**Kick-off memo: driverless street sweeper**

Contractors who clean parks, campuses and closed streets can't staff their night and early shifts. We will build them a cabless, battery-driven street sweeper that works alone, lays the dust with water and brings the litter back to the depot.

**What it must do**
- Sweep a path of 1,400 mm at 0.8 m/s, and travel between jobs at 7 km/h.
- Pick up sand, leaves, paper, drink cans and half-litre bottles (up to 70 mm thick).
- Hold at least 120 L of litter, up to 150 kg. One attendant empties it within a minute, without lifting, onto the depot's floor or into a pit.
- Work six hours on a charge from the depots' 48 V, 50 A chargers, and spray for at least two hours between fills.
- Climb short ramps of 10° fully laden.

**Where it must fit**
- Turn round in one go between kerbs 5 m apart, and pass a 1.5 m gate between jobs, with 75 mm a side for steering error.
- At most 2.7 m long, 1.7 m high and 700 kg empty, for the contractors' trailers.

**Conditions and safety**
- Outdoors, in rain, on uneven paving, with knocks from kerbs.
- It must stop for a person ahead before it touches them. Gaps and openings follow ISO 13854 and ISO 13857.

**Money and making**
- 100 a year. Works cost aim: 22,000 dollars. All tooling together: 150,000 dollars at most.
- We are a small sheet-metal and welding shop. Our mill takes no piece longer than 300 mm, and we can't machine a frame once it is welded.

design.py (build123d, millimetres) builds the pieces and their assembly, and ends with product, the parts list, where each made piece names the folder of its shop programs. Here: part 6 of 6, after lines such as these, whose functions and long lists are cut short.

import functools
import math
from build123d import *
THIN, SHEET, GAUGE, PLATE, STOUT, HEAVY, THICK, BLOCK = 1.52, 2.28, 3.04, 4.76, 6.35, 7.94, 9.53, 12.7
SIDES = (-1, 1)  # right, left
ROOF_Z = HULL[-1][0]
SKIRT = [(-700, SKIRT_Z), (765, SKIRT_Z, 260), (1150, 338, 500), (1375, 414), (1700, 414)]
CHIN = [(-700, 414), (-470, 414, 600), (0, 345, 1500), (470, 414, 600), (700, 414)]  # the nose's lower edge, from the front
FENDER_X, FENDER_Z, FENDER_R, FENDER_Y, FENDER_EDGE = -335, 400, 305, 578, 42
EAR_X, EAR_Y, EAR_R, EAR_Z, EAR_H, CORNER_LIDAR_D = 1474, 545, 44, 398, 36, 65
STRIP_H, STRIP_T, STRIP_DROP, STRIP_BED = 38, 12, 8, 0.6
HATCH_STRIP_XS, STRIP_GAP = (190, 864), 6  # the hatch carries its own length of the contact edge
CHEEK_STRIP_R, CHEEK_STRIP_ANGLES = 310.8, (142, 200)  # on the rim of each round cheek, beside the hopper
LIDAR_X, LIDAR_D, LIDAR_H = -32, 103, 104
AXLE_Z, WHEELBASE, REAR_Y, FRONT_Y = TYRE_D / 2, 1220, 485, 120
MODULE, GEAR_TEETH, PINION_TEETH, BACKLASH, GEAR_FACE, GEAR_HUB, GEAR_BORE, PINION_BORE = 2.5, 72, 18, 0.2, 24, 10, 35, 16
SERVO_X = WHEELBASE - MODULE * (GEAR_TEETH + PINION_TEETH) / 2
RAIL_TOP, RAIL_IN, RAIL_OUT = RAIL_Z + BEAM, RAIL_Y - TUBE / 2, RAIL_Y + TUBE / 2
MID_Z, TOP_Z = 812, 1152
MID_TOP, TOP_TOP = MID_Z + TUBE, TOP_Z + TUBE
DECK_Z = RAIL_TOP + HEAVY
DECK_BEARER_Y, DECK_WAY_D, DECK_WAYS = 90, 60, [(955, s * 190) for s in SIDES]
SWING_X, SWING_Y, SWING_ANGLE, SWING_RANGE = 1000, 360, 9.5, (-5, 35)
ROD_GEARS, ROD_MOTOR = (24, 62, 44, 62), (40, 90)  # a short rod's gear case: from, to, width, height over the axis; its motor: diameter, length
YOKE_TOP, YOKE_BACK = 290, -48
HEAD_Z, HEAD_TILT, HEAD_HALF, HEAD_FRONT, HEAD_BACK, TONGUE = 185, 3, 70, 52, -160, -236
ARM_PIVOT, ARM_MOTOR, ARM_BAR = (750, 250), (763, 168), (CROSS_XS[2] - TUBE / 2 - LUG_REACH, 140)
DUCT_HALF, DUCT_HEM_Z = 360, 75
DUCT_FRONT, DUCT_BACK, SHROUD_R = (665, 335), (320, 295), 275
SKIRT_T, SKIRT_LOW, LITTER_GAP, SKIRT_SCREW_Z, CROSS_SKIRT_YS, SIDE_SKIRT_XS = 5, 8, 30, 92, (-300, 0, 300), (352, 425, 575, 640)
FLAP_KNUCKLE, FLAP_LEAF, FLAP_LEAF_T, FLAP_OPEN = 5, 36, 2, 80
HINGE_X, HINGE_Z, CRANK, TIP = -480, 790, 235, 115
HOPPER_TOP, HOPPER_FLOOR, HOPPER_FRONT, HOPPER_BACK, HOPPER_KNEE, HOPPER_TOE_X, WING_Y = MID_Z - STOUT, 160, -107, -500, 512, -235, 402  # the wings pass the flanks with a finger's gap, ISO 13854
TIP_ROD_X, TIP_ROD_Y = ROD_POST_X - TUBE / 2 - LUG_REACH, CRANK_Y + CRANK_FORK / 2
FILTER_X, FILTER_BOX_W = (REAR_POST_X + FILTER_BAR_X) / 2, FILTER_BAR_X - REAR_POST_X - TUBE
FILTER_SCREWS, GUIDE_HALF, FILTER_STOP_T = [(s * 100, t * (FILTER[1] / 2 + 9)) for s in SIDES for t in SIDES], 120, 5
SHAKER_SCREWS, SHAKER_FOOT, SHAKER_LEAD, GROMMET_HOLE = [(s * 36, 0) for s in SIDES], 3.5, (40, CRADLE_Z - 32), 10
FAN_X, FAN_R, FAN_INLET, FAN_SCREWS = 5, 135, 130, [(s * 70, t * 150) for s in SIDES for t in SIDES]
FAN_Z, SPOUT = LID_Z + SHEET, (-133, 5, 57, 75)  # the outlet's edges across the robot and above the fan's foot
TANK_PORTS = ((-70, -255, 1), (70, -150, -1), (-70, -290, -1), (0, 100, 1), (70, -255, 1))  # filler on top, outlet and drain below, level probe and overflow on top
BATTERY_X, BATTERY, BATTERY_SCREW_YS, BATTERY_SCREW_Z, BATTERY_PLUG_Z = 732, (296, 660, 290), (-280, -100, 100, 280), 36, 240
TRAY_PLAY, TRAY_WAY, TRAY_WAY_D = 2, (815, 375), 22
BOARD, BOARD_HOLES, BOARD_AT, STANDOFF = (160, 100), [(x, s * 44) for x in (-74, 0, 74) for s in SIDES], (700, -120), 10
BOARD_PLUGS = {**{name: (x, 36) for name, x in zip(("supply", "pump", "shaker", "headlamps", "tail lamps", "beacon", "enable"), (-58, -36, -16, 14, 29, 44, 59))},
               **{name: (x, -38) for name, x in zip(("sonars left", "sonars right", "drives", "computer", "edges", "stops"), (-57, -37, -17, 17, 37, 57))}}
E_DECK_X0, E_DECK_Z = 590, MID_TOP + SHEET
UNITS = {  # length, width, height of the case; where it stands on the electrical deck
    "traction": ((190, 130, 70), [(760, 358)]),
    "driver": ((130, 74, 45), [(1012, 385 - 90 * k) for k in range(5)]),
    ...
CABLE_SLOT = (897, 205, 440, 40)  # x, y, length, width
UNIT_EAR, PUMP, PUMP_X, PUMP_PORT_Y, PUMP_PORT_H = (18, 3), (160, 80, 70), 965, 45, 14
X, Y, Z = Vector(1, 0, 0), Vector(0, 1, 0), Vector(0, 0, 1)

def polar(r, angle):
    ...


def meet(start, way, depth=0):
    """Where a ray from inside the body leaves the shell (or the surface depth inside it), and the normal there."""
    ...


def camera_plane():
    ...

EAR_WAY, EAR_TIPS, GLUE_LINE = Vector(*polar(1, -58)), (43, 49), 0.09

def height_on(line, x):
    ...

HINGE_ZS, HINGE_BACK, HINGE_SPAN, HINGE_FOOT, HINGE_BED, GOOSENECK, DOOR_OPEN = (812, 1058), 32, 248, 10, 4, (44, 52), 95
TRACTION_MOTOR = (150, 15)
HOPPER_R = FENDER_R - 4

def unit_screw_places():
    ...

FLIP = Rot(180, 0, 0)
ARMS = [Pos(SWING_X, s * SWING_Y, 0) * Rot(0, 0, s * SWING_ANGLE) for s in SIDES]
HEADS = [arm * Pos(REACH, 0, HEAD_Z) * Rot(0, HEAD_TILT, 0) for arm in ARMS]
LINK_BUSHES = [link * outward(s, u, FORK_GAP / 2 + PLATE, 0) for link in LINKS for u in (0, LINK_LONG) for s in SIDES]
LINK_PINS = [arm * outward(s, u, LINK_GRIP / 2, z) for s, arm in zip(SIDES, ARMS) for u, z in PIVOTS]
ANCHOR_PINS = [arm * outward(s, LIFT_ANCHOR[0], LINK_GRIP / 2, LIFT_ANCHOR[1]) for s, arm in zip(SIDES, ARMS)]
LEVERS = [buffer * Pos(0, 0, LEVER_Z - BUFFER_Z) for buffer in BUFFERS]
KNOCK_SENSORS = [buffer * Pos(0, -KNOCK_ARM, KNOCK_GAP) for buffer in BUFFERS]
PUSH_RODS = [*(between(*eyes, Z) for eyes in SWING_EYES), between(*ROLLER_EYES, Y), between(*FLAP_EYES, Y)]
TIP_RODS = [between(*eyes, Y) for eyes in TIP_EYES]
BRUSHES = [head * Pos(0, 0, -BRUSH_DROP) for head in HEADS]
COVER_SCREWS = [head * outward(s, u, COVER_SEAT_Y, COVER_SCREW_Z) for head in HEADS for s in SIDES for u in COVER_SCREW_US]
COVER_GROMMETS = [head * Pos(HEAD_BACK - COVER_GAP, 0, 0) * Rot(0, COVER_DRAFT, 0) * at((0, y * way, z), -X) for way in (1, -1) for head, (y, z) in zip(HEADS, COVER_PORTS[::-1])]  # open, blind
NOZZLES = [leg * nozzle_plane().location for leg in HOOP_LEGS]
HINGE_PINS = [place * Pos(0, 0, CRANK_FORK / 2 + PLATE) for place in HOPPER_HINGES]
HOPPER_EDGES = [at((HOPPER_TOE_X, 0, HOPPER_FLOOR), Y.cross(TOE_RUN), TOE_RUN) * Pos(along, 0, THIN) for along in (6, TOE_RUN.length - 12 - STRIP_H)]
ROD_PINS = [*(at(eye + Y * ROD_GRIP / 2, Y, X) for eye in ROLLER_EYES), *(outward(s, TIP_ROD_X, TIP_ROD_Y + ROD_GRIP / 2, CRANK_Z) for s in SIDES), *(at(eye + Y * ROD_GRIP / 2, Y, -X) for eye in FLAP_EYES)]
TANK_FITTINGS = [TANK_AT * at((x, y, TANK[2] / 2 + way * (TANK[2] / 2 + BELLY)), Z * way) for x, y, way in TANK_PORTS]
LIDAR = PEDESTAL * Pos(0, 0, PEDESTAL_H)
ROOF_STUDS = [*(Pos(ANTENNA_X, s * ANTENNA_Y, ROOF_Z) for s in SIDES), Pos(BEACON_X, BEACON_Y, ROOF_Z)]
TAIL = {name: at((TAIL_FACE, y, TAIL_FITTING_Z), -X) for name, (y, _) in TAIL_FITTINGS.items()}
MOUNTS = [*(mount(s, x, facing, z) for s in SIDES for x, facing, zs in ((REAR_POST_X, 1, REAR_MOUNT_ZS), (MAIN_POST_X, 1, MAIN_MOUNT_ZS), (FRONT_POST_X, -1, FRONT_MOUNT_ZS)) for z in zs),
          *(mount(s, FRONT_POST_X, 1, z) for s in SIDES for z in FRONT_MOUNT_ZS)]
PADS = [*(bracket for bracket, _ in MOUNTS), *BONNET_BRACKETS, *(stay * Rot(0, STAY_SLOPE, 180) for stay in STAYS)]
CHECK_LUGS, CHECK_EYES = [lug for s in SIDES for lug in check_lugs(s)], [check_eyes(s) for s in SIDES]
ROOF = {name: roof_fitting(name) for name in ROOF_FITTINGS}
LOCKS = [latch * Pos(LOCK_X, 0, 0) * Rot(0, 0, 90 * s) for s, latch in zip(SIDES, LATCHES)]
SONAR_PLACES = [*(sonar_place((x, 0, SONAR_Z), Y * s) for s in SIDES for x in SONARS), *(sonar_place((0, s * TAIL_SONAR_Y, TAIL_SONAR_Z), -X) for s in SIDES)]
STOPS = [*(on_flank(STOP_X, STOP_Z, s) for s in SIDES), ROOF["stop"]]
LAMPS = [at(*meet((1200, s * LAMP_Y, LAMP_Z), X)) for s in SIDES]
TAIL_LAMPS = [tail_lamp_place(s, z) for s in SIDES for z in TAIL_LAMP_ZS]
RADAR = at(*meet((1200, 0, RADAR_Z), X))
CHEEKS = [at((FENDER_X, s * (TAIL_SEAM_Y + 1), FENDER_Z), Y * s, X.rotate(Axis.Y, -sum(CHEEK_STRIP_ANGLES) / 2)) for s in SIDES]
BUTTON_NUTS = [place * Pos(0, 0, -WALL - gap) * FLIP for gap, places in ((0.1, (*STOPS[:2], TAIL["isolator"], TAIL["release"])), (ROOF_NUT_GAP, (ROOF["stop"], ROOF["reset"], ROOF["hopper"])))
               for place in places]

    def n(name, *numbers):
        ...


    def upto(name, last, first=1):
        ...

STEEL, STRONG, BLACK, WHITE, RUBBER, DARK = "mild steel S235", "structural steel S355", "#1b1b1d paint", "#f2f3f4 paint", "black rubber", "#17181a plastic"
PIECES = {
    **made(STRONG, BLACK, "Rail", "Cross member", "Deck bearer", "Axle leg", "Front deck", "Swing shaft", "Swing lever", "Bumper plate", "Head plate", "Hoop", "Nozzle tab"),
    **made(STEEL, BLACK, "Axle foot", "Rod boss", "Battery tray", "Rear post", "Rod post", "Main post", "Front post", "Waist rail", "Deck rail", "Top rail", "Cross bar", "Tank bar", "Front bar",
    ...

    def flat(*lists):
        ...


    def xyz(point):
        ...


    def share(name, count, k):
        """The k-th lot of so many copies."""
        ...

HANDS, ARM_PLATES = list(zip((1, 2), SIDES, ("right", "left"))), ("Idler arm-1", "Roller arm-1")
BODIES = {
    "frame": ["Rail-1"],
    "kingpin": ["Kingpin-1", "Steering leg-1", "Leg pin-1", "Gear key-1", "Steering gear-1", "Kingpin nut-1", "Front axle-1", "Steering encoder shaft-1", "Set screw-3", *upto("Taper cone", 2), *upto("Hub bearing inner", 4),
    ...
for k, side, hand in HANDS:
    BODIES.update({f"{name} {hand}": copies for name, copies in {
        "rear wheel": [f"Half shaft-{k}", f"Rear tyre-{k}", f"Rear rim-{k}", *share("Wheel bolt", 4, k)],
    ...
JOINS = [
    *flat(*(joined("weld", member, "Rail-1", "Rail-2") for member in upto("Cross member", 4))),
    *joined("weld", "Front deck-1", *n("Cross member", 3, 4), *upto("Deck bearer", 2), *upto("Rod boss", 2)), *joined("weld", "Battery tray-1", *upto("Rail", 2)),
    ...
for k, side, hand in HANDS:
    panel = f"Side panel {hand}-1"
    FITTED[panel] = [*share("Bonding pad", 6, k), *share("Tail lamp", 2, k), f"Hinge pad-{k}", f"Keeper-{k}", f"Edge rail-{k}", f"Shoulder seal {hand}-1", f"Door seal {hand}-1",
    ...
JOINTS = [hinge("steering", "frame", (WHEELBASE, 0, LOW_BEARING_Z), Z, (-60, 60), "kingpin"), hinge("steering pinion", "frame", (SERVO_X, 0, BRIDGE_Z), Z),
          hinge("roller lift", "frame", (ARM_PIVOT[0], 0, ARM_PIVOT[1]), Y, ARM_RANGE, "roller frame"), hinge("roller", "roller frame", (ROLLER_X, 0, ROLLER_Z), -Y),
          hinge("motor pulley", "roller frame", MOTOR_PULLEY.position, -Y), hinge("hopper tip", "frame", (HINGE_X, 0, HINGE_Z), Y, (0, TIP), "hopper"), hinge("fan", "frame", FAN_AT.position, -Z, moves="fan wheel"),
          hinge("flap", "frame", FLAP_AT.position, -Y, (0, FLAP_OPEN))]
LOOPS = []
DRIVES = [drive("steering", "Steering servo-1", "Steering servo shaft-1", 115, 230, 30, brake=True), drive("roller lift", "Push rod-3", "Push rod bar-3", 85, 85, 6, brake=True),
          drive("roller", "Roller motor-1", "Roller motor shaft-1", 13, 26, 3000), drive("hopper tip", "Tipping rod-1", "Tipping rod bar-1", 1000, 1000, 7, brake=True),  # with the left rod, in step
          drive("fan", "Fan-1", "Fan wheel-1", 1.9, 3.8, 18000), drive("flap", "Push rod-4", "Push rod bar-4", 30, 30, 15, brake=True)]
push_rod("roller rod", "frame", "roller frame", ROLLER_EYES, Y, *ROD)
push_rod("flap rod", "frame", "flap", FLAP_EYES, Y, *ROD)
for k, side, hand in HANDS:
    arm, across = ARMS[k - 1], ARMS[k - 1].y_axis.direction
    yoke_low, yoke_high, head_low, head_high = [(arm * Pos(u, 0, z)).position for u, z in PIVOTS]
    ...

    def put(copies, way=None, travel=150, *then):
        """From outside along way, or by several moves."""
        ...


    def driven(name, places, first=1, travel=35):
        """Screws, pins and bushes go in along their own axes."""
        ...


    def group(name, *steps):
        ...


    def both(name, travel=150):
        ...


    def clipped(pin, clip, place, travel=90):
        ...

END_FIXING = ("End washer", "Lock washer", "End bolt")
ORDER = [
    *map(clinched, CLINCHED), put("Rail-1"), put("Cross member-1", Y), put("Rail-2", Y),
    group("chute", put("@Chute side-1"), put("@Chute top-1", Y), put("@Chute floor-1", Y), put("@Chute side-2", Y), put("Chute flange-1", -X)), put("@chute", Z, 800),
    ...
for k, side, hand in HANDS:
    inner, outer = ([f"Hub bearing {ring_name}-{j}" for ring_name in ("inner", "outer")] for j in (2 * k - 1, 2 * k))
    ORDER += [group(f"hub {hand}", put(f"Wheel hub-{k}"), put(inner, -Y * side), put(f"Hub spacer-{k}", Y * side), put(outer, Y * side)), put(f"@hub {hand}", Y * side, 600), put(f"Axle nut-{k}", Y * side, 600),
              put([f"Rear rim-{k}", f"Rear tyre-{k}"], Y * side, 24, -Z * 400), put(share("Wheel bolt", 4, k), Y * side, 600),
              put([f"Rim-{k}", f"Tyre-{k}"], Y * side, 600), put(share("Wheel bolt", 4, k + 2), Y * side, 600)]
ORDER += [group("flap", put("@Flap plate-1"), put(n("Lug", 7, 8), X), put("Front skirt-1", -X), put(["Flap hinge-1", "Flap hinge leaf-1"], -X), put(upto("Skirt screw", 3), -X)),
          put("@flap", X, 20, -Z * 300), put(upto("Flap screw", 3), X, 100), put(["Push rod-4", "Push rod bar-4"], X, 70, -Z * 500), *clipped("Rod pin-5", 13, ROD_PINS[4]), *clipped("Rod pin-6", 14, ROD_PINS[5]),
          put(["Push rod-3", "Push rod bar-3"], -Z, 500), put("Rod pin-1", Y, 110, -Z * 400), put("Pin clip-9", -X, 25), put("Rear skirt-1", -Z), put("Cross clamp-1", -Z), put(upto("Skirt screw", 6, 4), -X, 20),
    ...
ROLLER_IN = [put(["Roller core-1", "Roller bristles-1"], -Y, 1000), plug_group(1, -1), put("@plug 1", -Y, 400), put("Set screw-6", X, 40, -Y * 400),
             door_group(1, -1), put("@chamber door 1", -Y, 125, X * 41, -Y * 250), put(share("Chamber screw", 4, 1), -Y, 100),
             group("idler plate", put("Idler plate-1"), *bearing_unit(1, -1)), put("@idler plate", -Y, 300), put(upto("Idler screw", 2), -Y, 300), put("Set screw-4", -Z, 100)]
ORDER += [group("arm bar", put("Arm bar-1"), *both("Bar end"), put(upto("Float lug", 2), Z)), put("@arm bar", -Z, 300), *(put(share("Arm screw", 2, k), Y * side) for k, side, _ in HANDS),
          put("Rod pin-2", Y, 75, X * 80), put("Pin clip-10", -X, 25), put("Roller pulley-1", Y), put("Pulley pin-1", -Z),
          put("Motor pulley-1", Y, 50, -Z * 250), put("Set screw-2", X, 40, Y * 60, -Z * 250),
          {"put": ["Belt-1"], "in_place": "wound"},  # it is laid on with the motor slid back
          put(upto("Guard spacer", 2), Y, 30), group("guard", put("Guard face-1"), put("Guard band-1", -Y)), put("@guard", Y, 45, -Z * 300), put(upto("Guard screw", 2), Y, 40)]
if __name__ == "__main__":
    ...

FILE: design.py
    for k, side, hand in HANDS:
        ahead, across, head, nozzle = ARMS[k - 1].x_axis.direction, ARMS[k - 1].y_axis.direction, HEADS[k - 1].z_axis.direction, NOZZLES[k - 1].z_axis.direction
        pins = [clipped(f"Link pin-{j}", j, LINK_PINS[j - 1]) for j in range(4 * k - 3, 4 * k + 1)]
        ORDER += [group(f"swing housing {hand}", put(f"Swing housing-{k}"), put(f"Swing bush-{2 * k - 1}", Z), put(f"Swing bush-{2 * k}", -Z)), put(f"@swing housing {hand}", Z, 700),
                  put(share("Swing housing screw", 4, k), Z, 700),
                  group(f"yoke {hand}", put(f"Yoke top-{k}"), put(f"Swing shaft-{k}", Z), put(share("Yoke cheek", 2, k), -Z), put(f"Yoke back-{k}", -Z, 300)), put(f"@yoke {hand}", -Z, 600),
                  group(f"swing lever {hand}", put([f"Swing buffer-{k}", f"Swing buffer core-{k}"]), put(f"Swing lever-{k}", Z), put(f"Set screw-{k + 7}", LEVERS[k - 1].x_axis.direction, 40),
                        put(f"Knock sensor-{k}", Z), put(f"Sensor nut-{2 * k - 1}", -Z), put(f"Sensor nut-{2 * k}", Z)),
                  put(f"Swing collar-{k}", Z, 700), put(f"@swing lever {hand}", Z, 700), *(put(f"{name}-{k}", Z, 700) for name in END_FIXING), put([f"Push rod-{k}", f"Push rod bar-{k}"], Z, 60, X * 400), put(share("Shoulder screw", 2, k), Z, 250),
                  *(group(f"link {j}", put(f"Link-{j}"), *driven("Link bush", LINK_BUSHES[4 * j - 4:4 * j], 4 * j - 3)) for j in (2 * k - 1, 2 * k)),
                  put(f"@link {2 * k - 1}", ahead, 600), *pins[0], put([f"Lift rod-{k}", f"Lift rod bar-{k}"], ahead, 600), put(share("Spacer ring", 2, k), ahead, 600),
                  *clipped(f"Link pin-{k + 8}", k + 18, ANCHOR_PINS[k - 1]), put(f"@link {2 * k}", ahead, 600), *pins[1],
                  group(f"head {hand}", put(f"Head plate-{k}"), put(f"Head cheek-{2 * k - 1}", -across), put(f"Head cheek-{2 * k}", across), put(share("Cover tab", 2, k), head), put(f"Hoop-{k}", -head),
                        put(f"Nozzle tab-{k}", head), put(f"Nozzle-{k}", nozzle), put(f"Nozzle nut-{k}", -nozzle, 40), put([f"Brush motor-{k}", f"Brush motor shaft-{k}"], head), put(share("Brush motor screw", 4, k), -head),
                        put(f"Motor cover-{k}", head, 250), put([f"Cover grommet-{k}", f"Cover plug-{k}"], COVER_GROMMETS[k - 1].z_axis.direction, 20),
                        *flat(*(driven(name, COVER_SCREWS[4 * k - 4:4 * k], 4 * k - 3) for name in ("Cover washer", "Cover screw"))),
                        put(f"Brush hub-{k}", -head), *(put(f"{name}-{k + 2}", -head) for name in END_FIXING)),
                  put(f"@head {hand}", ahead, 500), *pins[2], *pins[3], put([f"Brush disc-{k}", f"Brush bristles-{k}"], -head), *(put(share(name, 3, k), -head, 200) for name in ("Brush washer", "Brush bolt"))]

    def through_floor(name):
        """They are handed up through the window in the filter box's floor."""
        return [put(f"{name}-{k}", Z, 14, Y * math.copysign(60, -y), -Z * 300, -X * 700) for k, (_, y) in enumerate(FILTER_SCREWS, 1)]

    UNIT_NAMES = ("Traction controller", "Converter 24 V", "Converter 12 V", "Rod relays", "Safety controller", "Fuse box", "Computer", "Router", "Navigator")
    ORDER += [
        put("Grommet-1", -Y, 30), put("Blind grommet-1", Y, 30), *through_floor("Filter spacer"), *through_floor("Filter bobbin"), put("Shaker frame-1", Z, 18, -X * 600),
        *(put(f"Filter guide-{k}", Z, 14, -X * 600) for k in (1, 2)), *through_floor("Filter nut"),
        put("Shaker-1", -Z, 200, -X * 700), put(upto("Shaker screw", 2), -Z, 200),
        group("hopper", put("Hopper side-1"), put("Hopper floor-1", Y), put("Hopper side-2", Y), put("Hopper back-1", -X), put("Hopper top-1", Z), *both("Crank plate"),
              *both("Crank web"), *both("Crank cheek"), put("Contact strip hopper-1", -X), put(upto("Contact strip hopper front", 2), X),
              *flat(*([put([f"Tipping rod-{k}", f"Tipping rod bar-{k}"], X, 300), put(f"Crank pin-{k}", -Y * side, 100, -Z * 60, X * 400), put(f"Pin clip-{16 + k}", -X, 25)] for k, side, _ in HANDS))),
        put("@hopper", -X, 1100), put(n("Spacer ring", 5, 6), -X), *flat(*(clipped(f"Hinge pin-{k}", 20 + k, HINGE_PINS[k - 1], 200) for k in (1, 2))),
        *flat(*(clipped(f"Rod pin-{k + 2}", 10 + k, ROD_PINS[k + 1]) for k in (1, 2))),
        put("Battery-1", -Y, 900), put(upto("Battery screw", 4), -X, 40), put("Pump-1", Z, 700), put(upto("Pump screw", 2), Z, 700),
        put("@Filter lid-1", Z, 20, X * 30, Z * 400), put(upto("Lid screw", 6), Z, 150), put(["Fan-1", "Fan wheel-1"], Z, 20, X * 60, Z * 400), put(upto("Fan screw", 4), Z, 400),
        group("tank", put("Tank-1"), *driven("Tank fitting", TANK_FITTINGS[:4]), put("Tank vent-1", Z), put("Drain cock-1", -Z), put("Level probe-1", Z, 320)),
        put("@tank", Z, 500), put(upto("Tank strap", 2), Z, 500), put(upto("Strap screw", 4), Z, 500),
        group("electrics", put("@Electrical deck-1"), put(upto("Standoff", 6), Z), put("Slot grommet-1", Z), put("Signal board-1", Z), put(upto("Board screw", 6), Z),
              put("Hood seal-1", Z), put("Board hood-1", Z), put("Lead seal-1", Z), put(upto("Hood screw", 4), Z),
              put([*(f"{name}-1" for name in UNIT_NAMES), *upto("Contactor", 2), *upto("Motor driver", 5)], Z), put(upto("Unit screw", len(unit_screw_places())), Z)),
        put("@electrics", Z, 500), put(upto("Deck screw", 4), Z, 500), put("Roof bearer-1", Z), put(upto("Bearer screw", 4), Z, 200),
        group("tail", put("Tail panel-1"), put(["Isolator-1", "Brake release-1", "Charge socket-1", "Water inlet-1", *n("Sonar sleeve", 9, 10)], -X),
              put(n("Sonar", 9, 10), -X), put([*n("Button nut", 3, 4), "Socket nut-1", "Inlet nut-1"], X), put("Tail seal-1", X)),
        put("@tail", -X, 300), put(upto("Tail washer", 4), -X), put(upto("Tail screw", 4), -X), put("Filter-1", -X, 500),
        group("filter cover", put("Filter cover-1"), put("Filter pad-1", X)), put("@filter cover", -X, 200), put(upto("Filter knob", 2), -X, 200)]

    def pads(first, last):
        return [put(f"Bonding pad-{j}", PADS[j - 1].z_axis.direction) for j in range(first, last + 1)]

    # The frame is the shell's jig: each bracket is screwed to it first, and its panel, set on 3 mm shims at the seams, is then pressed into the wet beds.
    # From then on a flank or the nose comes off by these screws, which are reached from above once the bonnet is lifted
    ORDER += [*(put(f"{name}-{j}", place.z_axis.direction, 70) for j, (_, place) in enumerate(MOUNTS, 1) for name in ("Panel bracket", "Panel washer", "Panel screw")), *pads(1, 16)]
    for k, side, hand in HANDS:
        out, lock, stop = Y * side, LOCKS[k - 1].z_axis.direction, STOPS[k - 1].z_axis.direction
        up = CHECK_LUGS[2 * k - 1].z_axis.direction
        ORDER += [group(f"door frame {hand}", put(f"Door stile-{k}"), put(f"Door brace-{k}", -out), put(f"Check lug-{2 * k}", -out), put(f"Hinge post-{k}", -X),
                        *(put([f"Hinge leaf-{j}", f"Hinge arm-{j}"], -out) for j in (2 * k - 1, 2 * k)), put(share("Hinge screw", 4, k), -out), put(share("Hinge screw", 4, k + 2), -out),
                        put([f"Hinge pad-{k}", f"Stile bed-{k}", f"Brace bed-{k}"], out)),
                  group(f"flank {hand}", put(f"Side panel {hand}-1"), put([f"Edge rail-{k}", f"Shoulder seal {hand}-1", f"Door seal {hand}-1"], -out), put(share("Sonar sleeve", 4, k), out), put(share("Sonar", 4, k), out),
                        put([f"Tail lamp-{2 * k - 1}", f"Red lens-{k}"], -X), put([f"Tail lamp-{2 * k}", f"White lens-{k}"], -X), put(f"Stop button-{k}", stop), put(f"Button nut-{k}", -stop),
                        put(f"@door frame {hand}", -out), put(f"Keeper-{k}", -out), put(f"Door {hand}-1", out),
                        put([f"Latch-{k}", f"Latch barrel-{k}"], lock), put(f"Latch cam-{k}", -lock), put(f"Cam screw-{k}", -lock),
                        put([f"Contact strip {hand}-1", f"Contact strip front {hand}-1"], out), put(f"Contact strip cheek-{k}", -X)),
                  put(f"@flank {hand}", out, 400), put([f"Door check-{k}", f"Door check rod-{k}"], up, 600), put(share("Check screw", 2, k), up, 600), *(ROLLER_IN if side < 0 else []),
                  group(f"hatch {hand}", put(f"Hatch-{k}"), put(f"Hatch rail-{k}", -out), put(f"Contact strip hatch {hand}-1", out)), put(f"@hatch {hand}", out),
                  put(share("Hatch washer", 2, k), out), put(share("Hatch screw", 2, k), out)]
    ORDER += [
        group("nose", put("Nose-1"), put([*upto("Lamp bed", 2), "Depth camera bed-1"], -X), put("Depth camera-1", -RADAR.z_axis.direction),
              *(put([f"Headlamp-{k}", f"Headlamp lens-{k}"], -LAMPS[k - 1].z_axis.direction) for k in (1, 2)), put("Nose seal-1", -X, 400),
              *(put(f"Ear {hand}-1", (1, side, -0.5)) for _, side, hand in HANDS), put(upto("Corner lidar", 2), Z, 5, X * 200), put("Contact strip nose-1", -Z)),
        put("@nose", X, 700),
        group("mast", put("Pedestal-1"), put(upto("Pedestal insert", 4), -Z), put(upto("Lidar pin", 2), Z), put(["Lidar-1", "Lidar window-1", "Lidar cap-1"], Z), put("Lidar washer-1", -Z), put("Lidar screw-1", -Z)),
        group("roof", put("Roof-1"), put("Roof seal-1", -Z, 200), put(upto("Antenna", 2), Z), put(upto("Roof nut", 2), -Z),
              *(put(copy, ROOF[name].z_axis.direction) for copy, name in (("Stop button-3", "stop"), ("Camera-2", "camera"), ("Reset button-1", "reset"), ("Hopper switch-1", "hopper"))),
              *driven("Button nut", BUTTON_NUTS[4:], 5, 50)),
        put("@roof", Z, 300), put("@mast", Z), put(upto("Pedestal screw", 4), -Z, 30),
        put("Beacon-1", Z), put("Roof nut-3", -Z, 40),
        put(upto("Stay peg", 2), X, 100), put(upto("Bonnet stay", 2), X, 20, Z * 300), *(put(f"@Bonnet bracket-{k}", X) for k in (1, 2)), *pads(17, 20),
        *(put(f"Bonnet knob-{k}", -X, 50, -Y * side * 50, Z * 400) for k, side, _ in HANDS),
        group("bonnet", put("Bonnet-1"), put("Vent membrane-1", -Z, 400), put("Camera-1", camera_plane().z_dir)), put("@bonnet", Z, 600)]

    # ------------------------------------------------------------ cables and hoses
    CABLES = []

    def cable(d, *way, finish=RUBBER):
        """way: its ends and corners, each a point of the frame or (body, point); (body, point, direction) where it is tied beside a slack loop."""
        nodes = [(w[0], Vector(w[1]), Vector(w[2]) if w[2:] else None) if isinstance(tuple(w)[0], str) else ("frame", Vector(w), None) for w in way]
        fixed, through = [k in (0, len(nodes) - 1) or node[2] is not None for k, node in enumerate(nodes)], []
        for k, (body, point, tied) in enumerate(nodes):
            come, go = point - nodes[max(k - 1, 0)][1], nodes[min(k + 1, len(nodes) - 1)][1] - point
            if fixed[k]:
                through.append((body, point, tied or come + go))
            else:
                cut = min(max(6 * d, 40) * math.tan(math.radians(come.get_angle(go)) / 2) + 3, *(leg.length * (0.96 if end else 0.48) for leg, end in ((come, fixed[k - 1]), (go, fixed[k + 1]))))
                through += [(body, point - come.normalized() * cut, come), (body, point + go.normalized() * cut, go)]
        CABLES.append({"d": d, "finish": finish, "through": [[body, xyz(point), xyz(way.normalized())] for body, point, way in through]})

    def hose(d, *way):
        cable(d, *way, finish="#202224 rubber")

    def stub(place, depth, length, y=0):
        """Out of the back of a fitting: the lead's end and its first corner."""
        return [(place * Pos(0, y, z)).position for z in (-depth, -depth - length)]

    def socket(name, end, y=0, length=40, z=0, k=0):
        """Out of a unit's rear (-1) or front (1) socket."""
        (long, _, high), places = UNITS[name]
        point = Vector(places[k][0] + end * (long / 2 + 8), places[k][1] + y, E_DECK_Z + high / 2 + 2 + z)
        return [point, point + X * end * length]

    def lid(name, x, y, z, k=0):
        """Up from a stud or socket on a unit's top."""
        (_, _, high), places = UNITS[name]
        return [Vector(places[k][0] + x, places[k][1] + y, h) for h in (E_DECK_Z + high, z)]

    def guard(k, z):
        """Up from one of the safety controller's twenty sockets."""
        return lid("safety", 22 * (k % 5 - 2), 22 * (k // 5 - 1.5), z)

    def edge_end(x, side):
        """Out of the back of a flank's contact edge, where it hangs below the skirt."""
        point = meet((x, 0, height_on(SKIRT, x) - STRIP_DROP + STRIP_H / 2), Y * side)[0] - Z * (STRIP_H / 2 - 3.5)
        return [point, point - Y * side * 28]

    def plug(name, z):
        return [Vector(*BOARD_AT, h) + Vector(BOARD_PLUGS[name]) for h in (MID_TOP + STANDOFF + 3.6, z)]

    def terminal(y, z):
        """Out of a socket in the battery's rear face, and up."""
        point = Vector(BATTERY_X - BATTERY[0] / 2 + 10, y, RAIL_TOP + SHEET + BATTERY_PLUG_Z)
        return [point, point - X * 80, Vector(point.X - 80, y, z)]

    def down(name, end, y, low, z=0, k=0):
        """Out of a socket and down through the deck's slot."""
        start = socket(name, end, y, z=z, k=k)[0]
        return [start, Vector(CABLE_SLOT[0], start.Y, start.Z), Vector(CABLE_SLOT[0], start.Y, low)]

    def rod_lead(body, case):
        """Into the top of a short rod's gear case."""
        start, end, _, high = ROD_GEARS
        point, way = (case * Pos((start + end) / 2, 0, high)).position, -case.z_axis.direction
        return [(body, point - way * 22, way), (body, point)]

    def back(points):
        return points[::-1]

    # 48 V: battery 200 Ah with its main fuse of 150 A -> isolator -> two contactors in series -> fuse box, in 35 mm2; the return comes straight from the fuse box's bar. No metal carries
    #   current, and nothing is over 60 V, so there is no earth. The charging socket (50 A, 2 x 10 mm2) goes to the battery's own charge switch; the charger stands in the depot.
    #   The battery's management reports charge, temperature and warnings to the computer by CAN.
    # Fuse box, with each way's fuse, feed and motor cable: traction controller 125 A, two single cores of 35 mm2, and three to the motor (its brake and encoder by a fourth cable);
    #   roller driver 30 A, 2 x 6 and 3 x 6 mm2; fan driver 25 A, 2 x 4 and 3 x 4; left brush, steering and right brush drivers 10, 20 and 10 A, 2 x 2.5 and 3 x 1, 3 x 2.5 and 3 x 1;
    #   24 V converter 20 A, 2 x 2.5. Each motor cable carries sensors and brake too; a cable with CAN and both channels of safe torque off runs from one driver to the next.
    # 24 V, 30 A, through the rod relays: one circuit for the six push rods (3 A each), one for the two tipping rods (11 A each, while the others rest), and an unswitched outlet for the
    #   steering encoder. Each cable carries CAN too, and with it each rod's position; a tipping rod's also carries its extend and retract inputs.
    # 12 V, 25 A, from ahead of the contactors by a lead fused at 10 A, and back to the fuse box's bar: computer (5 A; it feeds lidars, cameras, router, RTK receiver and level probe, 3 A), safety controller
    #   (2 A with both coils) and signal board (10 A: pump, shaker, lamps, beacon, sonars). The level probe stops the pump when the tank is empty, and flashes the beacon when it is full.
    # Stop circuit, category 3: the safety controller reads the three stop buttons and the brake handle's switch on two pulsed channels, and four loops of contact edge (nose, each flank
    #   with its cheek, hopper), each ended by 8k2, so that a cut or a short shows. It feeds each contactor's coil apart and reads their mirror contacts back. A button, a pulled brake
    #   handle or a fault drops both, the brakes close, and only the reset button starts again. It doesn't close them while a plug bridges the charging socket's pilot contacts.
    #   The board only enables it and reports its state. With no power, the keyed handle at the tail releases the brake for as long as it is held.
    # An edge, or a knock sensor on a brush arm, leaves the contactors closed: the controller takes the torque off the five drivers, opens both circuits of the rod relays, and by the
    #   traction controller's safety inputs leaves only the way that leads off the obstacle, at 0.1 m/s.
    # The robot stops for what lies ahead before it touches, by the two corner lidars, whose OSSD outputs go to the safety controller. The traction controller's safe speed picks the field:
    #   it reaches 500 ahead of the bristles at 0.9 m/s, the most with the brushes down (laden, the robot stops in 160, after 180 of delay), and 1600 at 2.2 m/s (960 and 440).
    #   Buffers and knock sensors are for kerbs and brushing contact from the side; the edges are for manoeuvring at 0.1 m/s.
    # The computer can't move the hopper. An attendant beside the left rear corner, who sees both mouth and chute, holds the key switch in the roof; only then does the safety controller
    #   close the tipping rods' circuit and set their extend or retract input. An edge on the hopper's back, toe or sill opens the circuit, and the key then works only the other way.
    # The cables' plugs, and the ties that hold them to the frame every 300, are left off
    cable(11, *terminal(205, 1020), (502, 398, 1020), (-110, 398, 1020), *back(stub(TAIL["isolator"], 36, 150, 5.5)))
    cable(11, *stub(TAIL["isolator"], 36, 170, -5.5), (-90, 398, 985), (560, 398, 985), *back(lid("contactor", -18, 14, 985)))
    cable(11, *terminal(240, 1045), *back(lid("fuses", -24, 30, 1045)))
    cable(16, *stub(TAIL["socket"], 36, 110), (-150, 416, 1070), (510, 420, 1070), *back(terminal(275, 1070)))
    cable(11, *lid("contactor", 18, 14, 1000), *back(lid("contactor", 18, -14, 1000, 1)))
    cable(11, *lid("contactor", -18, -14, 1025, 1), *back(lid("fuses", -24, 3, 1025)))
    cable(8, *lid("contactor", -18, -2, 965), (868, 48, 965), *back(socket("converter", 1, 18, 40, k=1)))
    cable(8, *lid("fuses", -24, -20, 985), (874, 34, 985), *back(socket("converter", 1, 4, 46, k=1)))  # the 12 V converter's return
    cable(5, *terminal(188, 1000), (840, -185, 990), *back(socket("computer", -1, -25, 42)))
    for y, z in ((42, 1020), (24, 1005)):
        cable(11, *lid("fuses", -2, y, z), (575, 300 + y, z), *back(socket("traction", -1, y - 58, 82)))
    cable(9, *lid("fuses", -14, -42, 1065), (880, -406, 1065), *back(socket("converter", -1, -14, 52)))
    cable(11, *socket("converter", -1, 14, 48), (884, -378, 955), (872, 148, 955), *back(socket("relays", 1, 18, 44, 5)))
    for k, ((_, y), d) in enumerate(zip(UNITS["driver"][1], (13, 11, 9, 9, 9))):
        cable(d, *lid("fuses", 24, 40 - 20 * k, 975), (1150, y, 975), *back(socket("driver", 1, 0, 65, k=k)))
    cable(5, *socket("traction", 1, 40, 14, -6), *back(socket("driver", -1, 10, 14, 4)))
    for k in range(4):
        cable(6, *socket("driver", 1, -14, 30, k=k), *back(socket("driver", 1, 14, 30, k=k + 1)))
    cable(6, *guard(16, 1020), (1125, 11, 1020), *back(socket("driver", 1, -14, 40, k=4)))  # safe torque off
    cable(7, *guard(17, 1010), *back(lid("relays", -30, -20, 1010)))
    cable(5, *socket("driver", -1, 14, 20, 5, 3), *back(socket("relays", 1, -2, 20, 5)))
    for d, y, x in ((11, 16, 122), (11, 28, 140), (11, 40, 158), (7, 4, 176)):
        lane = UNITS["traction"][1][0][1] + 12 + y
        cable(d, *socket("traction", -1, y, 127), (530, lane, 550), (x, lane, 550), (x, lane, 279), (x, 200, 279))
    cable(14, *socket("driver", -1, -10, 51), (CABLE_SLOT[0] - 9, TRAY_WAY[1], 720), (*TRAY_WAY, 580), ("frame", (*TRAY_WAY, 420), -Z), ("roller frame", (ARM_MOTOR[0], 230, 250), -Z),
          ("roller frame", (ARM_MOTOR[0], 230, ARM_MOTOR[1] + 50)))
    cable(12, *socket("driver", -1, 0, 48, k=1), (891, 295, 1080), (560, 395, 1110), (-110, 395, 1110), (FILTER_X + FAN_X, 220, FAN_Z + 150), (FILTER_X + FAN_X, 58, FAN_Z + 150))
    cable(10, *down("driver", -1, -12, 720, k=3), (990, 0, 720), (SERVO_X - 35, 0, 720))

    cable(7, *down("relays", 1, 21, 775, -6), (1000, 60, 640), (1160, 75, 640), (WHEELBASE, 75, 575), (WHEELBASE, 29, 575))
    cable(7, *down("relays", 1, 12, 600, -6), (925, 172, 560), (938, 178, 500), (938, 178, 360), ("frame", (900, 140, 360), (-0.6, -0.8, 0)), *rod_lead("roller rod", PUSH_RODS[2][0]))
    cable(7, *down("relays", 1, -10, 610, -6), (940, 160, 570), (952, 170, 500), (952, 170, 330), ("frame", (790, 135, 315), (-1, -0.3, 0)), *rod_lead("flap rod", PUSH_RODS[3][0]))

    for k, side, hand in HANDS:
        arm, head, way = ARMS[k - 1], HEADS[k - 1], Vector(DECK_WAYS[k - 1])

        def on_arm(place, body, u, v, z, *direction):
            """v counts toward the robot's middle."""
            point = (place * Pos(u, -side * v, z)).position
            return (f"{body} {hand}", point, *([(place * Pos(u + direction[0], -side * (v + direction[1]), z + direction[2])).position - point] if direction else []))

        def through_deck(x, y):
            return [way + (x, side * y, 570), ("frame", way + (x, side * y, 420), -Z)]

        # An arm's leads are tied at the yoke's rear edge, where the swing hardly changes their length
        start = down("driver", -1, -8, 680, k=2) if side > 0 else [*down("driver", -1, 0, 790, k=4), (925, -170, 700)]
        cable(8, *start, *through_deck(0, 14), on_arm(arm, "yoke", YOKE_BACK, 44, 255, 1, -0.3, -0.3), on_arm(arm, "yoke", 75, 52, 275, 1, 0, 1),
              on_arm(head, "head", HEAD_BACK - 25, 45, 45, 1, 0, 0), on_arm(head, "head", -90, 45, 45), on_arm(head, "head", -42, 16, 45))
        start = down("relays", 1, 2, 700, -6) if side > 0 else [*down("relays", 1, -20, 770, -6), (915, -150, 680)]
        cable(7, *start, *through_deck(-16, 4), on_arm(arm, "yoke", YOKE_BACK, 46, 230, 1, 0, -0.5), on_arm(arm, "yoke", 40, 95, 190, 1, 0.1, -0.5),
              on_arm(arm, "lift rod", 110, 45, 174, 0, -1, 0), on_arm(arm, "lift rod", 110, 18, 174))
        hose(8, (PUMP_X, side * PUMP_PORT_Y, DECK_Z + PUMP[2] + PUMP_PORT_H), (PUMP_X, side * PUMP_PORT_Y, 620), way + (14, -side * 6, 620), ("frame", way + (14, -side * 6, 420), -Z), on_arm(arm, "yoke", YOKE_BACK, 58, 270, 1, -0.5, 0),
             on_arm(arm, "yoke", 80, 68, 290, 1, 0, 1), on_arm(head, "head", HEAD_BACK - 10, 84, 60, 1, 0, -0.2), on_arm(head, "head", -40, 88, 95),
             (f"head {hand}", (NOZZLES[k - 1] * Pos(0, 0, -72)).position), (f"head {hand}", (NOZZLES[k - 1] * Pos(0, 0, -28)).position))
        lead = rod_lead(f"swing rod {hand}", PUSH_RODS[k - 1][0])
        case = lead[-1][1]
        cable(7, *down("relays", 1, 7 * side - 2, 785 + 8 * side, 5), (1020, side * 240, 740), case + Z * 140, ("frame", case + Z * 80, -Z), *lead)
        sensor = (KNOCK_SENSORS[k - 1] * Pos(0, 0, 48)).position
        cable(5, (f"swing lever {hand}", sensor), (f"swing lever {hand}", sensor + Z * 20, Z), ("frame", (SWING_X, side * SWING_Y, 700), (0, -side * 0.5, 1)), (960, 20 + 8 * side, 785),
              (CABLE_SLOT[0], 20 + 8 * side, 785), (CABLE_SLOT[0], 20 + 8 * side, 990 + 4 * side), *back(guard(4 + 5 * k, 990 + 4 * side)))
        cable(8, *socket("relays", -1, 12 * side, 150 + 12 * side), (540, 130 + 12 * side, 788), (TIP_ROD_X + 70, side * 230, 788), ("frame", (TIP_ROD_X + 70, side * (TIP_ROD_Y - 100), 780), (0, side, -0.4)),
              (f"tipping rod {hand}", (TIP_RODS[k - 1][0] * Pos(25, 62, 0)).position + X * 30, -X), (f"tipping rod {hand}", (TIP_RODS[k - 1][0] * Pos(45, 62, 0)).position))

        sonars = SONAR_PLACES[4 * k - 4:4 * k]
        for a, b in zip(sonars, sonars[1:]):
            cable(5, *stub(a, 22, 28, 12), *back(stub(b, 22, 32, -12)))
        cable(6, *stub(sonars[2], 22, 46), (650, side * 505, 560), (650, side * 505, 964 + 8 * side), *back(plug(f"sonars {hand}", 964 + 8 * side)))
        cable(5, *stub(sonars[0], 22, 30, -12), (-480, side * 512, 600), (-467, side * 497, 1000), (-466, side * 430, 1000), *back(stub(SONAR_PLACES[7 + k], 22, 28)))
        low, high = ((lamp * Pos(0, 0, -34)).position + Y * side * 6 for lamp in TAIL_LAMPS[2 * k - 2:2 * k])
        cable(4, low, (-395, low.Y, low.Z), (-395, high.Y, high.Z - 4), high - Z * 4)
        if side < 0:
            cable(6, high + Z * 4, (510, high.Y, high.Z + 4), (520, -380, 950), (620, 0, 950), *back(plug("tail lamps", 950)))
            cable(5, high, (-375, high.Y, high.Z), (-375, high.Y, 1105), (-375, -high.Y, 1105), (-375, -high.Y, high.Z + 4), (high.X, -high.Y, high.Z + 4))
        lidar = Vector(EAR_X, side * EAR_Y, EAR_Z + 9)
        inside = lidar - Vector(EAR_WAY.X, -side * EAR_WAY.Y) * 100
        cable(5, lidar + Z * (EAR_H - 13), lidar, inside, inside + Z * 260, (1290, side * 120 - 150, 894), *back(socket("computer", 1, side * 30, 45)))
        outer, inner = (point + Vector(EAR_WAY.X, -side * EAR_WAY.Y) * along - Z * 5.5 for point, along in ((lidar, 6), (inside, -8)))
        cable(5, outer + Z * (EAR_H - 7.5), outer, inner, inner + Z * 265, (1280, side * 300, 900), (1130, side * 130 - 150, 1000), *back(guard(11 + 4 * k, 1025 + 20 * side)))  # its OSSD outputs
        cable(5, *stub(ROOF_STUDS[k - 1], 20, 120), (520, -340 + 10 * side, 1150), (895, -295 + 10 * side, 1000), *back(socket("navigator", -1, 10 * side, 52)))
        for x in (HATCH_STRIP_XS[0] - STRIP_GAP / 2, HATCH_STRIP_XS[1] + STRIP_GAP / 2):  # each has a plug, which is pulled to take the hatch off
            cable(4, *edge_end(x - 20, side), *back(edge_end(x + 20, side)))
        cable(5, *edge_end(915, side), (915, side * 505, 480), (915, side * 492, 940), (800, side * 440, 975), *back(guard(8 * k - 5, 975)))
        cheek = [(CHEEKS[k - 1] * Pos(*polar(r, -26 * side), y)).position for r, y in ((CHEEK_STRIP_R + 4, 0), (CHEEK_STRIP_R + 4, -14), (CHEEK_STRIP_R - 28, -14), (CHEEK_STRIP_R - 40, 60))]
        cable(4, *cheek, *back(edge_end(-440, side)))

    cable(8, *socket("converter", -1, -10, 42, k=1), (650, 20, 962), *back(plug("supply", 962)))
    cable(6, *socket("converter", -1, 12, 70, k=1), (622, 42, 930), (612, -255, 930), *back(socket("safety", -1, 0, 65)))
    cable(7, *socket("converter", 1, -15, 40, k=1), *back(socket("computer", -1, 62, 40)))
    cable(6, *socket("computer", -1, -60, 36), *back(socket("router", 1, 10, 40)))
    cable(6, *socket("computer", 1, -60, 36), *back(socket("navigator", 1, 0, 100)))
    cable(6, *plug("computer", 950), (830, -160, 950), *back(socket("computer", -1, 0, 52)))
    cable(6, *plug("drives", 985), (610, 312, 985), *back(socket("traction", -1, -46, 45)))
    cable(6, *plug("pump", 955), (565, -100, 955), (565, -100, 785), (PUMP_X, -135, 785), (PUMP_X, -135, 508), (PUMP_X, -PUMP[0] / 2 - 8, 508))
    cable(6, *plug("shaker", 968), (520, -395, 968), (420, -395, SHAKER_LEAD[1]), *((FILTER_X + SHAKER_LEAD[0], y, SHAKER_LEAD[1]) for y in (-395, -220)), *((FILTER_X, y, SHAKER_LEAD[1]) for y in (-130, -60)))
    cable(6, *plug("beacon", 1140), (520, -200, 1185), *back(stub(ROOF_STUDS[2], 24, 90)))
    cable(6, *plug("headlamps", 1005), (830, -280, 1005), (1260, -280, 905), (1410, -310, 720), *back(stub(LAMPS[0], 60, 70, 8)))
    cable(5, *stub(LAMPS[0], 60, 50, -8), *back(stub(LAMPS[1], 60, 50)))
    for name, k, z in (("edges", 12, 950), ("stops", 13, 950), ("enable", 8, 960)):
        cable(6, *plug(name, z), *back(guard(k, z)))
    for k in (0, 1):
        cable(5, *guard(5 + 5 * k, 1000 + 8 * k), (640, UNITS["contactor"][1][k][1], 1000 + 8 * k), *back(socket("contactor", -1, 0, 34, k=k)))
    cable(5, *guard(7, 1035), (900, 330, 1035), *back(socket("traction", 1, -28, 37)))
    nose = meet((1200, 0, height_on(CHIN, 0) - STRIP_DROP + STRIP_H / 2), X)[0] - Z * (STRIP_H / 2 - 3.5)
    cable(5, nose, nose - X * 80, (nose.X - 80, -60, 700), (1270, -250, 900), (1100, -275, 970), *back(guard(4, 970)))
    hopper = Vector(FENDER_X - HOPPER_R - THIN - 4, WING_Y - 3, FENDER_Z)
    cable(4, *(("hopper", point) for point in (hopper, hopper + Y * 15, hopper + (30, 15, 0), (-590, 385, 480), (-490, 385, 640), (-486, 420, 720), (HINGE_X - 36, 420, HINGE_Z - 10))), ("hopper", (HINGE_X, 420, HINGE_Z), (1, 0, 0.3)),
          ("frame", (-390, 428, 735), X), (-330, 428, 798), (505, 434, 798), (505, 434, 1050), *back(guard(6, 1050)))  # it leaves the hopper on the hinge's axis
    toe, sill = ([[(edge * Pos(STRIP_H / 2, -s * y, 5)).position for y in (DUCT_HALF - 3, DUCT_HALF + 14)] for s in SIDES] for edge in HOPPER_EDGES)
    far = Vector(hopper.X, -hopper.Y, hopper.Z)
    for way in ([far, far - Y * 15, far + (30, -15, 0), (-560, -DUCT_HALF - 14, 360), *back(toe[0])], [*toe[1], *back(sill[1])]):
        cable(4, *(("hopper", point) for point in way))
    cable(6, *stub(ROOF["hopper"], 36, 110), (-340, 405, 1165), (520, 405, 1165), *back(guard(2, 1105)))
    cable(5, *stub(TAIL["release"], 36, 26, -6), (-397, 135, 1135), (-390, 420, 1135), (510, 420, 1135), *back(guard(1, 1090)))
    cable(5, *stub(TAIL["socket"], 36, 100, 14), (-150, 404, 1092), (520, 404, 1092), *back(guard(18, 1075)))  # the pilot contacts
    cable(7, *guard(0, 1040), (520, -410, 1060), *back(stub(STOPS[0], 40, 90, 5)))
    cable(7, *stub(STOPS[0], 40, 75, -5), (-300, -400, 1130), *back(stub(ROOF["stop"], 40, 100, -4)))
    cable(7, *stub(ROOF["stop"], 40, 70, 5), *back(stub(ROOF["reset"], 36, 74, 5)))
    cable(6, *stub(ROOF["reset"], 36, 110, -4), (-340, 390, 1150), *back(stub(STOPS[1], 40, 90)))
    cable(6, *stub(TAIL["release"], 36, 45, 5), (-382, 110, 1118), (-300, 430, 1118), (95, 430, 1118), (95, 428, 380), (TRACTION_MOTOR[0], 400, AXLE_Z + TRACTION_MOTOR[1]),
          (TRACTION_MOTOR[0], 305, AXLE_Z + TRACTION_MOTOR[1]))  # the brake's Bowden cable
    cable(5, *stub(TANK_FITTINGS[3] * FLIP, 46, 45), (560, -95, 1185), (850, -145, 1030), *back(socket("computer", -1, 15, 32)))
    cable(7, LIDAR.position - X * 32, LIDAR.position - (32, 0, 30), (LIDAR_X, 0, ROOF_Z + 25), (LIDAR_X, 0, 1200), (560, -130, 1195), (835, -130, 1070), *back(socket("computer", -1, 30, 47)))
    cable(5, *stub(ROOF["camera"], 26, 110), (-340, -110, 1185), (560, -110, 1175), (845, -115, 1050), *back(socket("computer", -1, 45, 37)))
    cable(5, *stub(camera_plane().location, 26, 70), (1170, -105, 960), *back(socket("computer", 1, 55, 50)))
    cable(6, *stub(RADAR, 39, 90), (1420, -100, 740), (1280, -150, 880), *back(socket("computer", 1, 0, 90)))

    hose(19, *stub(TAIL["inlet"], 36, 90), (-337, TANK_PORTS[0][1], 1240), *back(stub(TANK_FITTINGS[0] * FLIP, 24, 94)))
    hose(14, *stub(TANK_FITTINGS[1] * FLIP, 24, 64), (420, -150, 750), (550, -100, 777), (PUMP_X, -60, 777), (PUMP_X, 0, 660), (PUMP_X, 0, DECK_Z + PUMP[2] + PUMP_PORT_H))
    hose(14, *stub(TANK_FITTINGS[2] * FLIP, 60, 50), (85, -424, 728), (85, -424, 365))
    hose(25, *stub(TANK_FITTINGS[4] * FLIP, 24, 98), (205, -426, 1244), (205, -426, 1040), (130, -426, 900), (130, -426, 365))

    def each_side(**moves):
        return {f"{name} {hand}": value for name, value in moves.items() for _, _, hand in HANDS}

    product = {
        "name": "S1400RE street sweeping robot", "yearly": 100, "pieces": PIECES, "bodies": BODIES, "joins": JOINS, "joints": JOINTS, "loops": LOOPS, "drives": DRIVES, "order": ORDER, "cables": CABLES,
        "couples": [{"follows": "steering pinion", "drive": "steering", "ratio": -GEAR_TEETH / PINION_TEETH, "between": ["Steering pinion-1", "Steering gear-1"]},
                    {"follows": "motor pulley", "drive": "roller", "between": ["Motor pulley-1", "Roller pulley-1"], "belt": "Belt-1"}],
        "stops": [{"joint": f"door {hand}", "at": DOOR_OPEN, "between": [f"Door check rod-{k}", f"Door check-{k}"]} for k, _, hand in HANDS]
                 + [{"joint": "hopper tip", "at": 0, "between": ["Hopper top-1", "Hopper stop-1"]}],
        "rolls": {"along": [1, 0, 0], "wheels": [[f"{end} wheel {hand}", f"{tyre}-{k}"] for end, tyre in (("rear", "Rear tyre"), ("front", "Tyre")) for k, _, hand in HANDS]},
        "tools": [{"on": f"Brush disc-{k}", "at": xyz(BRUSHES[k - 1].position), "payload_kg": 2} for k in (1, 2)] + [{"on": "Hopper floor-1", "at": [-350, 0, 420], "payload_kg": 150}],
        "carries": [{"on": ["Hopper floor-1"], "newtons": 1500}, {"on": ["Tank-1"], "newtons": 1000}],
        "show": [{"move": {**each_side(swing=15, buffer=0, lift=-5, brush=360), "roller": 720, "fan": 1440}, "seconds": 1.5},
                 {"move": {**each_side(brush=1440), "roller": 2880, "fan": 5760, "roll": 900, "flap": FLAP_OPEN}, "seconds": 2.5, "steady": True},
                 {"move": {**each_side(swing=SWING_RANGE[1], buffer=0, lift=0), "roller lift": 15, "steering": 45, "flap": 0}, "seconds": 1},
                 {"move": {**each_side(swing=SWING_RANGE[1], buffer=0, lift=18), "hopper tip": TIP, "steering": 0}, "seconds": 1.6},
                 {"move": {**each_side(swing=SWING_RANGE[1], buffer=0, lift=0), "hopper tip": 0, "roller lift": 0}, "seconds": 1.2}, {"move": each_side(swing=0, buffer=0, lift=0), "seconds": 0.6}],
        "spec": {"grams": 545000,
                 "volts": 48, "watts": 1400, "run_hours": 6,
                 "flows": [{"of": "water", "bar": 0.03, "in": xyz(TANK_FITTINGS[0].position), "out": xyz(TANK_FITTINGS[1].position), "bore": 10},
                           {"of": "air", "bar": 0.007, "in": [DUCT_FRONT[0] + 5, 0, LITTER_GAP / 2], "out": [FILTER_X, 0, MID_Z], "bore": 12}]},
    }
